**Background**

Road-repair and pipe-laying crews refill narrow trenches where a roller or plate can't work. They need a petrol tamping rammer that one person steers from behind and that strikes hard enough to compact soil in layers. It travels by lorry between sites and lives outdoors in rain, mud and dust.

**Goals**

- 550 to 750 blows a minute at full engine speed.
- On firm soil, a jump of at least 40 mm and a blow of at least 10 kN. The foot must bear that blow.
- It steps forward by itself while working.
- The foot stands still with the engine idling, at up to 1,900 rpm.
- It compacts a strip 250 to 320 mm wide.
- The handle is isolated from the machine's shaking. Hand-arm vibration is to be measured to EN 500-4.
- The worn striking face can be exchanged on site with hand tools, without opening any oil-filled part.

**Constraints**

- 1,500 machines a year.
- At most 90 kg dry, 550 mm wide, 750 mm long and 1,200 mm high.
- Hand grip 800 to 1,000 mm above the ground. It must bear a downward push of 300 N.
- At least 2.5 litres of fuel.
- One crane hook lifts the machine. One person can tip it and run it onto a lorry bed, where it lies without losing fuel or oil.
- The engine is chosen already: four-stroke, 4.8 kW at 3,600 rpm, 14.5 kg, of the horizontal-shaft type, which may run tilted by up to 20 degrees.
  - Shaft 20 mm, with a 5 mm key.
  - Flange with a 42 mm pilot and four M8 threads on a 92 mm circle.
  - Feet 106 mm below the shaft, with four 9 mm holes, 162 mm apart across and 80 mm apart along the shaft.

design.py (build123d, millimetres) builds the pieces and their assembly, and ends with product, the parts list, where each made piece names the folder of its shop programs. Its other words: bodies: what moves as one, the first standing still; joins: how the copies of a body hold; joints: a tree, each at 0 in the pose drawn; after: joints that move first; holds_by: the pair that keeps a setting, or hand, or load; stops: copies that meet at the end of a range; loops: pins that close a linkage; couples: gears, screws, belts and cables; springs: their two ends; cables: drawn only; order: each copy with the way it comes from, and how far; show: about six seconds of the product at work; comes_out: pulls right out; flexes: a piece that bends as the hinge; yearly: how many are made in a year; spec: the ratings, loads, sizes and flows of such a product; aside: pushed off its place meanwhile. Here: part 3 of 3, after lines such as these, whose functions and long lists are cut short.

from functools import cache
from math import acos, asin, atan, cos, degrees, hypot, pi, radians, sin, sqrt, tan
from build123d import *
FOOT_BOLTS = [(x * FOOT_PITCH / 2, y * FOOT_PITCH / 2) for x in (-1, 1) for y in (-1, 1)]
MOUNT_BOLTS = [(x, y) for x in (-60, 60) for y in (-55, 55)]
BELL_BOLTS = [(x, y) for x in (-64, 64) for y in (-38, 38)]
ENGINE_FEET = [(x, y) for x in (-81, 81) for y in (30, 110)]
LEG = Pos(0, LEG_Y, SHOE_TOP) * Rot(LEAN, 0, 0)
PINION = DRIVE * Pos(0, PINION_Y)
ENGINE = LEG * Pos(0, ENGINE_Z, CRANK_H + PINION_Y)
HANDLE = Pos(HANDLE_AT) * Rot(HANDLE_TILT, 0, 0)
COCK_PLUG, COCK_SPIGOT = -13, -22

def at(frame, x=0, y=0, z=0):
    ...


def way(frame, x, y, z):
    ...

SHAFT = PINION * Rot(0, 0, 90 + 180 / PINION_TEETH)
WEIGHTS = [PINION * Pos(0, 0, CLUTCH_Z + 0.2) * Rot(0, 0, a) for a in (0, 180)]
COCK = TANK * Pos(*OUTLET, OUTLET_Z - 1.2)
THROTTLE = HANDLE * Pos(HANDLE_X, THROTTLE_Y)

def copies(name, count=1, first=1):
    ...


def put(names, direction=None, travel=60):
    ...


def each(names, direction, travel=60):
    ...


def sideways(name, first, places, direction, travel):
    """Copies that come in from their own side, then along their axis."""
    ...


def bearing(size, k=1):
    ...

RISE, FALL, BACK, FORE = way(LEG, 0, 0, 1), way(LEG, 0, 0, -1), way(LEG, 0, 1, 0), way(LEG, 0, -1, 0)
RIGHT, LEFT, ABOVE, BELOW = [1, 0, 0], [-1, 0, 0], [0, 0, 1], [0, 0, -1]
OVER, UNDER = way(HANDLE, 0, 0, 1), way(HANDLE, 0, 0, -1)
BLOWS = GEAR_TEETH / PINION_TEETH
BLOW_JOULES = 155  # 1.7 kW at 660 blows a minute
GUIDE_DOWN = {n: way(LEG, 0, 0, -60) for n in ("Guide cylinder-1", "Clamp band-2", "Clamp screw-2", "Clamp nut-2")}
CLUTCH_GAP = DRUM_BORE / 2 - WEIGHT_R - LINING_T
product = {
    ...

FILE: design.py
    "cables": [
        {"d": 9, "finish": "black rubber", "through": [["handle", at(COCK, 24, 0, COCK_SPIGOT), RIGHT], ["case", at(ENGINE, 158, 232, 76), FALL], ["case", at(ENGINE, 142, 184, 44), FORE]]},
        {"d": 6, "finish": "black plastic", "through": [["handle", at(THROTTLE, -27, 0, 10), LEFT], ["case", at(ENGINE, 120, 280, 50), FALL], ["case", at(ENGINE, 160, 184, 40), FORE]]},
    ],
    "order": [
        put("Crankcase-1"),
        put(bearing(6207), BACK, 80), put("Crank gear-1", FORE, 180), put("Gear spacer-1", BACK, 80), put(bearing(6306), BACK), put("Shaft circlip-1", BACK, 30),
        {"group": "pinion", "steps": [put("Pinion-1"), put(bearing(6204, 2), BACK, 90), put("Pinion spacer-1", BACK, 70), put(bearing(6204, 3), BACK),
                                      put("Pinion circlip-1", BACK, 40)]},
        put("@pinion", BACK, 110), put("Bore circlip 47-2", BACK, 40), put("Oil seal-1", BACK, 40),
        # The key stands higher than the journal, so it follows the seal
        {"put": ["Key-1"], "path": [way(SHAFT, 8, 0, 0), way(SHAFT, 0, 0, 30)]},

        {"group": "rod", "steps": [put("Connecting rod-1"), put(bearing(6204), FORE, 30), put("Bore circlip 47-1", FORE, 20)]},
        # The big end is pressed on against an anvil under the gear's shaft, before the cover shuts that bore
        {"put": ["@rod"], "path": [way(LEG, 0, -19, 0), way(LEG, 0, 0, -160)]},
        {"group": "bearing cover", "steps": [put("Bearing cover-1"), put("Bearing cover O-ring-1", FORE, 15)]},
        put("@bearing cover", BACK, 30), put("Bore circlip 75-1", BACK, 20),
        put("Clutch drum-1", BACK, 40), put("Drum washer-1", BACK), put("Drum bolt with thread lock-1", BACK, 70),
        put("End washer-1", FORE, 80), put("End bolt with thread lock-1", FORE, 90), put("Guide O-ring-1", FALL, 70),
        {"group": "leg", "steps": [
            put("Cylinder flange-1"), put("Cylinder tube-1", RISE, 20), put("Cylinder head-1", RISE), put("Rod bush-1", RISE),
            {"group": "piston rod", "steps": [put("Piston rod-1"), put("Leg buffer-1", FALL, 330)]}, put("@piston rod", RISE, 270),
            *each(["Outer spring-2", "Inner spring-2", "Piston end-1", "Piston nut-1", "Inner spring-1", "Outer spring-1"], FALL, 400),
            {"group": "foot plate", "steps": [put("Foot plate-1"), put("Leg O-ring-1", RISE, 10)]},
            # A press drives the foot plate 120 mm home against the springs, 3.2 kN, while its screws go in
            put("@foot plate", FALL, 30), put(copies("Cylinder screw with thread lock", 4), FALL, 90),
            {"group": "sleeve", "steps": [put("Sleeve-1"), put("Leg O-ring-2", FALL, 30), put("Plug seal-1, Gauge seal-1", BACK, 20), put("Drain plug-1, Oil gauge-1", BACK, 30)]},
            put("@sleeve", RISE, 530), put(copies("Sleeve screw with thread lock", 4), FALL, 110),
            {"group": "bellows", "steps": [put("Bellows-1"), put("Clamp band-1", FALL, 40), put("Clamp band-2", RISE, 40)]},
            put("@bellows", RISE, 350), put("Guide cylinder-1", RISE, 350), put(copies("Clamp screw", 2), RIGHT, 70), put(copies("Clamp nut", 2), LEFT, 20)]},
        # The guide is pushed down into the bellows while the fork is pinned to the rod, then raised to the case
        put("@leg", FALL, 70), {**put("Piston pin-1", FORE, 90), "aside": GUIDE_DOWN}, {**put("Pin circlip-1", BACK, 60), "aside": GUIDE_DOWN},
        *sideways("Guide bolt with thread lock", 1, MOUNT_BOLTS, FALL, 32),
        {"group": "cover", "steps": [put("Case cover-1"), put("Cover O-ring-1", BACK, 10)]},
        put("@cover", FORE, 20), put(copies("Cover bolt with thread lock", 9), FORE, 30),
        {"group": "shoe", "steps": [put("Sole-1"), put("Shoe board-1", ABOVE), put(copies("Sole bolt", 7), BELOW, 70),
                                    put(copies("Shoe washer", 7), ABOVE, 25), put(copies("Shoe nut", 7), ABOVE, 25)]},
        put("@shoe", BELOW, 30), put(copies("Foot bolt", 4), BELOW, 85),
        *sideways("Shoe washer", 8, FOOT_BOLTS, ABOVE, 24), *sideways("Shoe nut", 8, FOOT_BOLTS, ABOVE, 22),
        {"group": "engine", "steps": [
            put("Engine-1, Engine shaft-1, Muffler-1, Fan cover-1, Air cleaner-1"), put("Key-2", way(PINION, 1, 0, 0), 10),
            put("Connecting plate-1", FORE), put(copies("Flange screw with thread lock", 4), FORE, 95),
            {"group": "clutch", "steps": [put("Clutch hub-1"), *({"group": f"shoe {k}", "steps": [
                put(f"Clutch shoe-{k}"), put(f"Clutch lining-{k}", way(p, 1, 0, 0), 20), put(copies("Spring pin", 2, 2 * k - 1), FORE, 30)]} for k, p in enumerate(WEIGHTS, 1)),
                put("@shoe 1", FORE, 30), put("@shoe 2", FORE, 30), put(copies("Clutch spring", 2), FORE, 20)]},
            put("@clutch", FORE), put("Clutch retainer-1", FORE, 30), put("End bolt with thread lock-2", FORE, 40)]},
        put("@engine", BACK, 70), *sideways("Bell bolt with thread lock", 1, [(-x, y) for x, y in BELL_BOLTS], BACK, 31),
        put("Engine plate-1", LEFT, 320), put(copies("Plate bolt with thread lock", 2), FALL, 30), put(copies("Engine bolt", 4), FALL, 45),
        *sideways("Engine washer", 1, ENGINE_FEET, RISE, 19), *sideways("Engine nut", 1, ENGINE_FEET, RISE, 17),
        # Each absorber comes out of the mould as one, its rubber cured between the plates
        *(step for k, out in ((1, RIGHT), (2, LEFT)) for step in (
            {"group": f"absorber {k}", "steps": [put(f"Absorber inner plate-{k}"), put(f"Absorber rubber-{k}", out, 20), put(f"Absorber outer plate-{k}", out, 20)]},
            put(f"@absorber {k}", out, 20), put(copies("Stop post", 2, 2 * k - 1), out, 40), put(copies("Absorber screw with thread lock", 2, 2 * k - 1), out, 70))),
        {"group": "handle", "steps": [
            put("Handle half-1"), put("Handle half-2", way(HANDLE, 0, 1, 0), 20), put("Lifting hoop-1", OVER, 30), put("Right bracket-1", UNDER, 30),
            put("Right guard-1", UNDER, 20), put("Left guard-1", UNDER, 20), put("Left bracket-1", RIGHT, 30), put(copies("Tank stay", 2), OVER, 20), put(copies("Roller stop", 2), way(HANDLE, 0, 1, 0), 20)]},
        put("@handle", OVER, 330),
        *(put(copies(n, 2, first), out, 30) for first, out in ((1, RIGHT), (3, LEFT)) for n in ("Bracket washer", "Bracket screw with thread lock")),

        put("Roller half-1", OVER, 30), put("Roller half-2", UNDER, 16), put(copies("Roller screw", 2), OVER, 40), put(copies("Roller screw", 2, 3), UNDER, 40),
        {"group": "tank", "steps": [
            put("Outlet insert-1"), put("Tank bottom-1", OVER, 20), put("Tank top-1", OVER, 20), put("Vent valve-1", OVER, 15), put("Cock washer-1", UNDER, 10),
            {"group": "cock", "steps": [put("Fuel cock-1, Cock lever-1"), put("Cock nut-1", OVER, 25)]}, put("@cock", UNDER, 20)]},
        put("@tank", OVER, 110), *(put(copies(n, 2), OVER, 30) for n in ("Tank sleeve", "Tank pad", "Tank washer")), put(copies("Tank bolt", 2), OVER, 30), put(copies("Tank nut", 2), UNDER, 15),
        {"group": "cap", "steps": [put("Tank cap-1"), put("Cap gasket-1", UNDER, 20)]}, put("@cap", OVER, 20),
        put("Throttle base-1, Throttle lever-1", OVER, 45), put("Throttle strap-1", UNDER, 25), put(copies("Throttle screw with thread lock", 2), UNDER, 25),
        put("Slope label-1", OVER, 20),
    ],

    "spec": {
        "size": [480, 660, 1070], "grams": 80000, "rpm": 3600, "use": "outdoor",
        # The mean torque at the crank
        "work": [{"drive": "engine", "by": "motor", "out": "crank", "travel": 360 / BLOWS, "newtons": 1000 * BLOW_JOULES / (2 * pi), "rated": 12700}],
        "loads": [{"on": "Sole-1", "newtons": 10000, "way": RISE}, {"joint": "pinion", "newton_metres": 12.7},
                  {"on": "Lifting hoop-1", "newtons": 820, "way": ABOVE}, {"on": "Handle half-2", "newtons": 300, "way": BELOW}],
        "flows": [{"of": "petrol", "bar": 0.01, "in": at(COCK, z=3), "out": at(COCK, 14, 0, COCK_SPIGOT), "open": {"fuel cock": 0}, "shut": {"fuel cock": 90}, "bore": 3}],
    },
    "show": [{"move": {"throttle": 60}, "seconds": 0.8}, {"move": {"clutch 1": CLUTCH_GAP, "clutch 2": CLUTCH_GAP}, "seconds": 0.2},
             {"move": {"engine": 360 * 5 * BLOWS}, "seconds": 4.2, "steady": True}, {"move": {"throttle": 0, "clutch 1": 0, "clutch 2": 0}, "seconds": 0.8}],
}
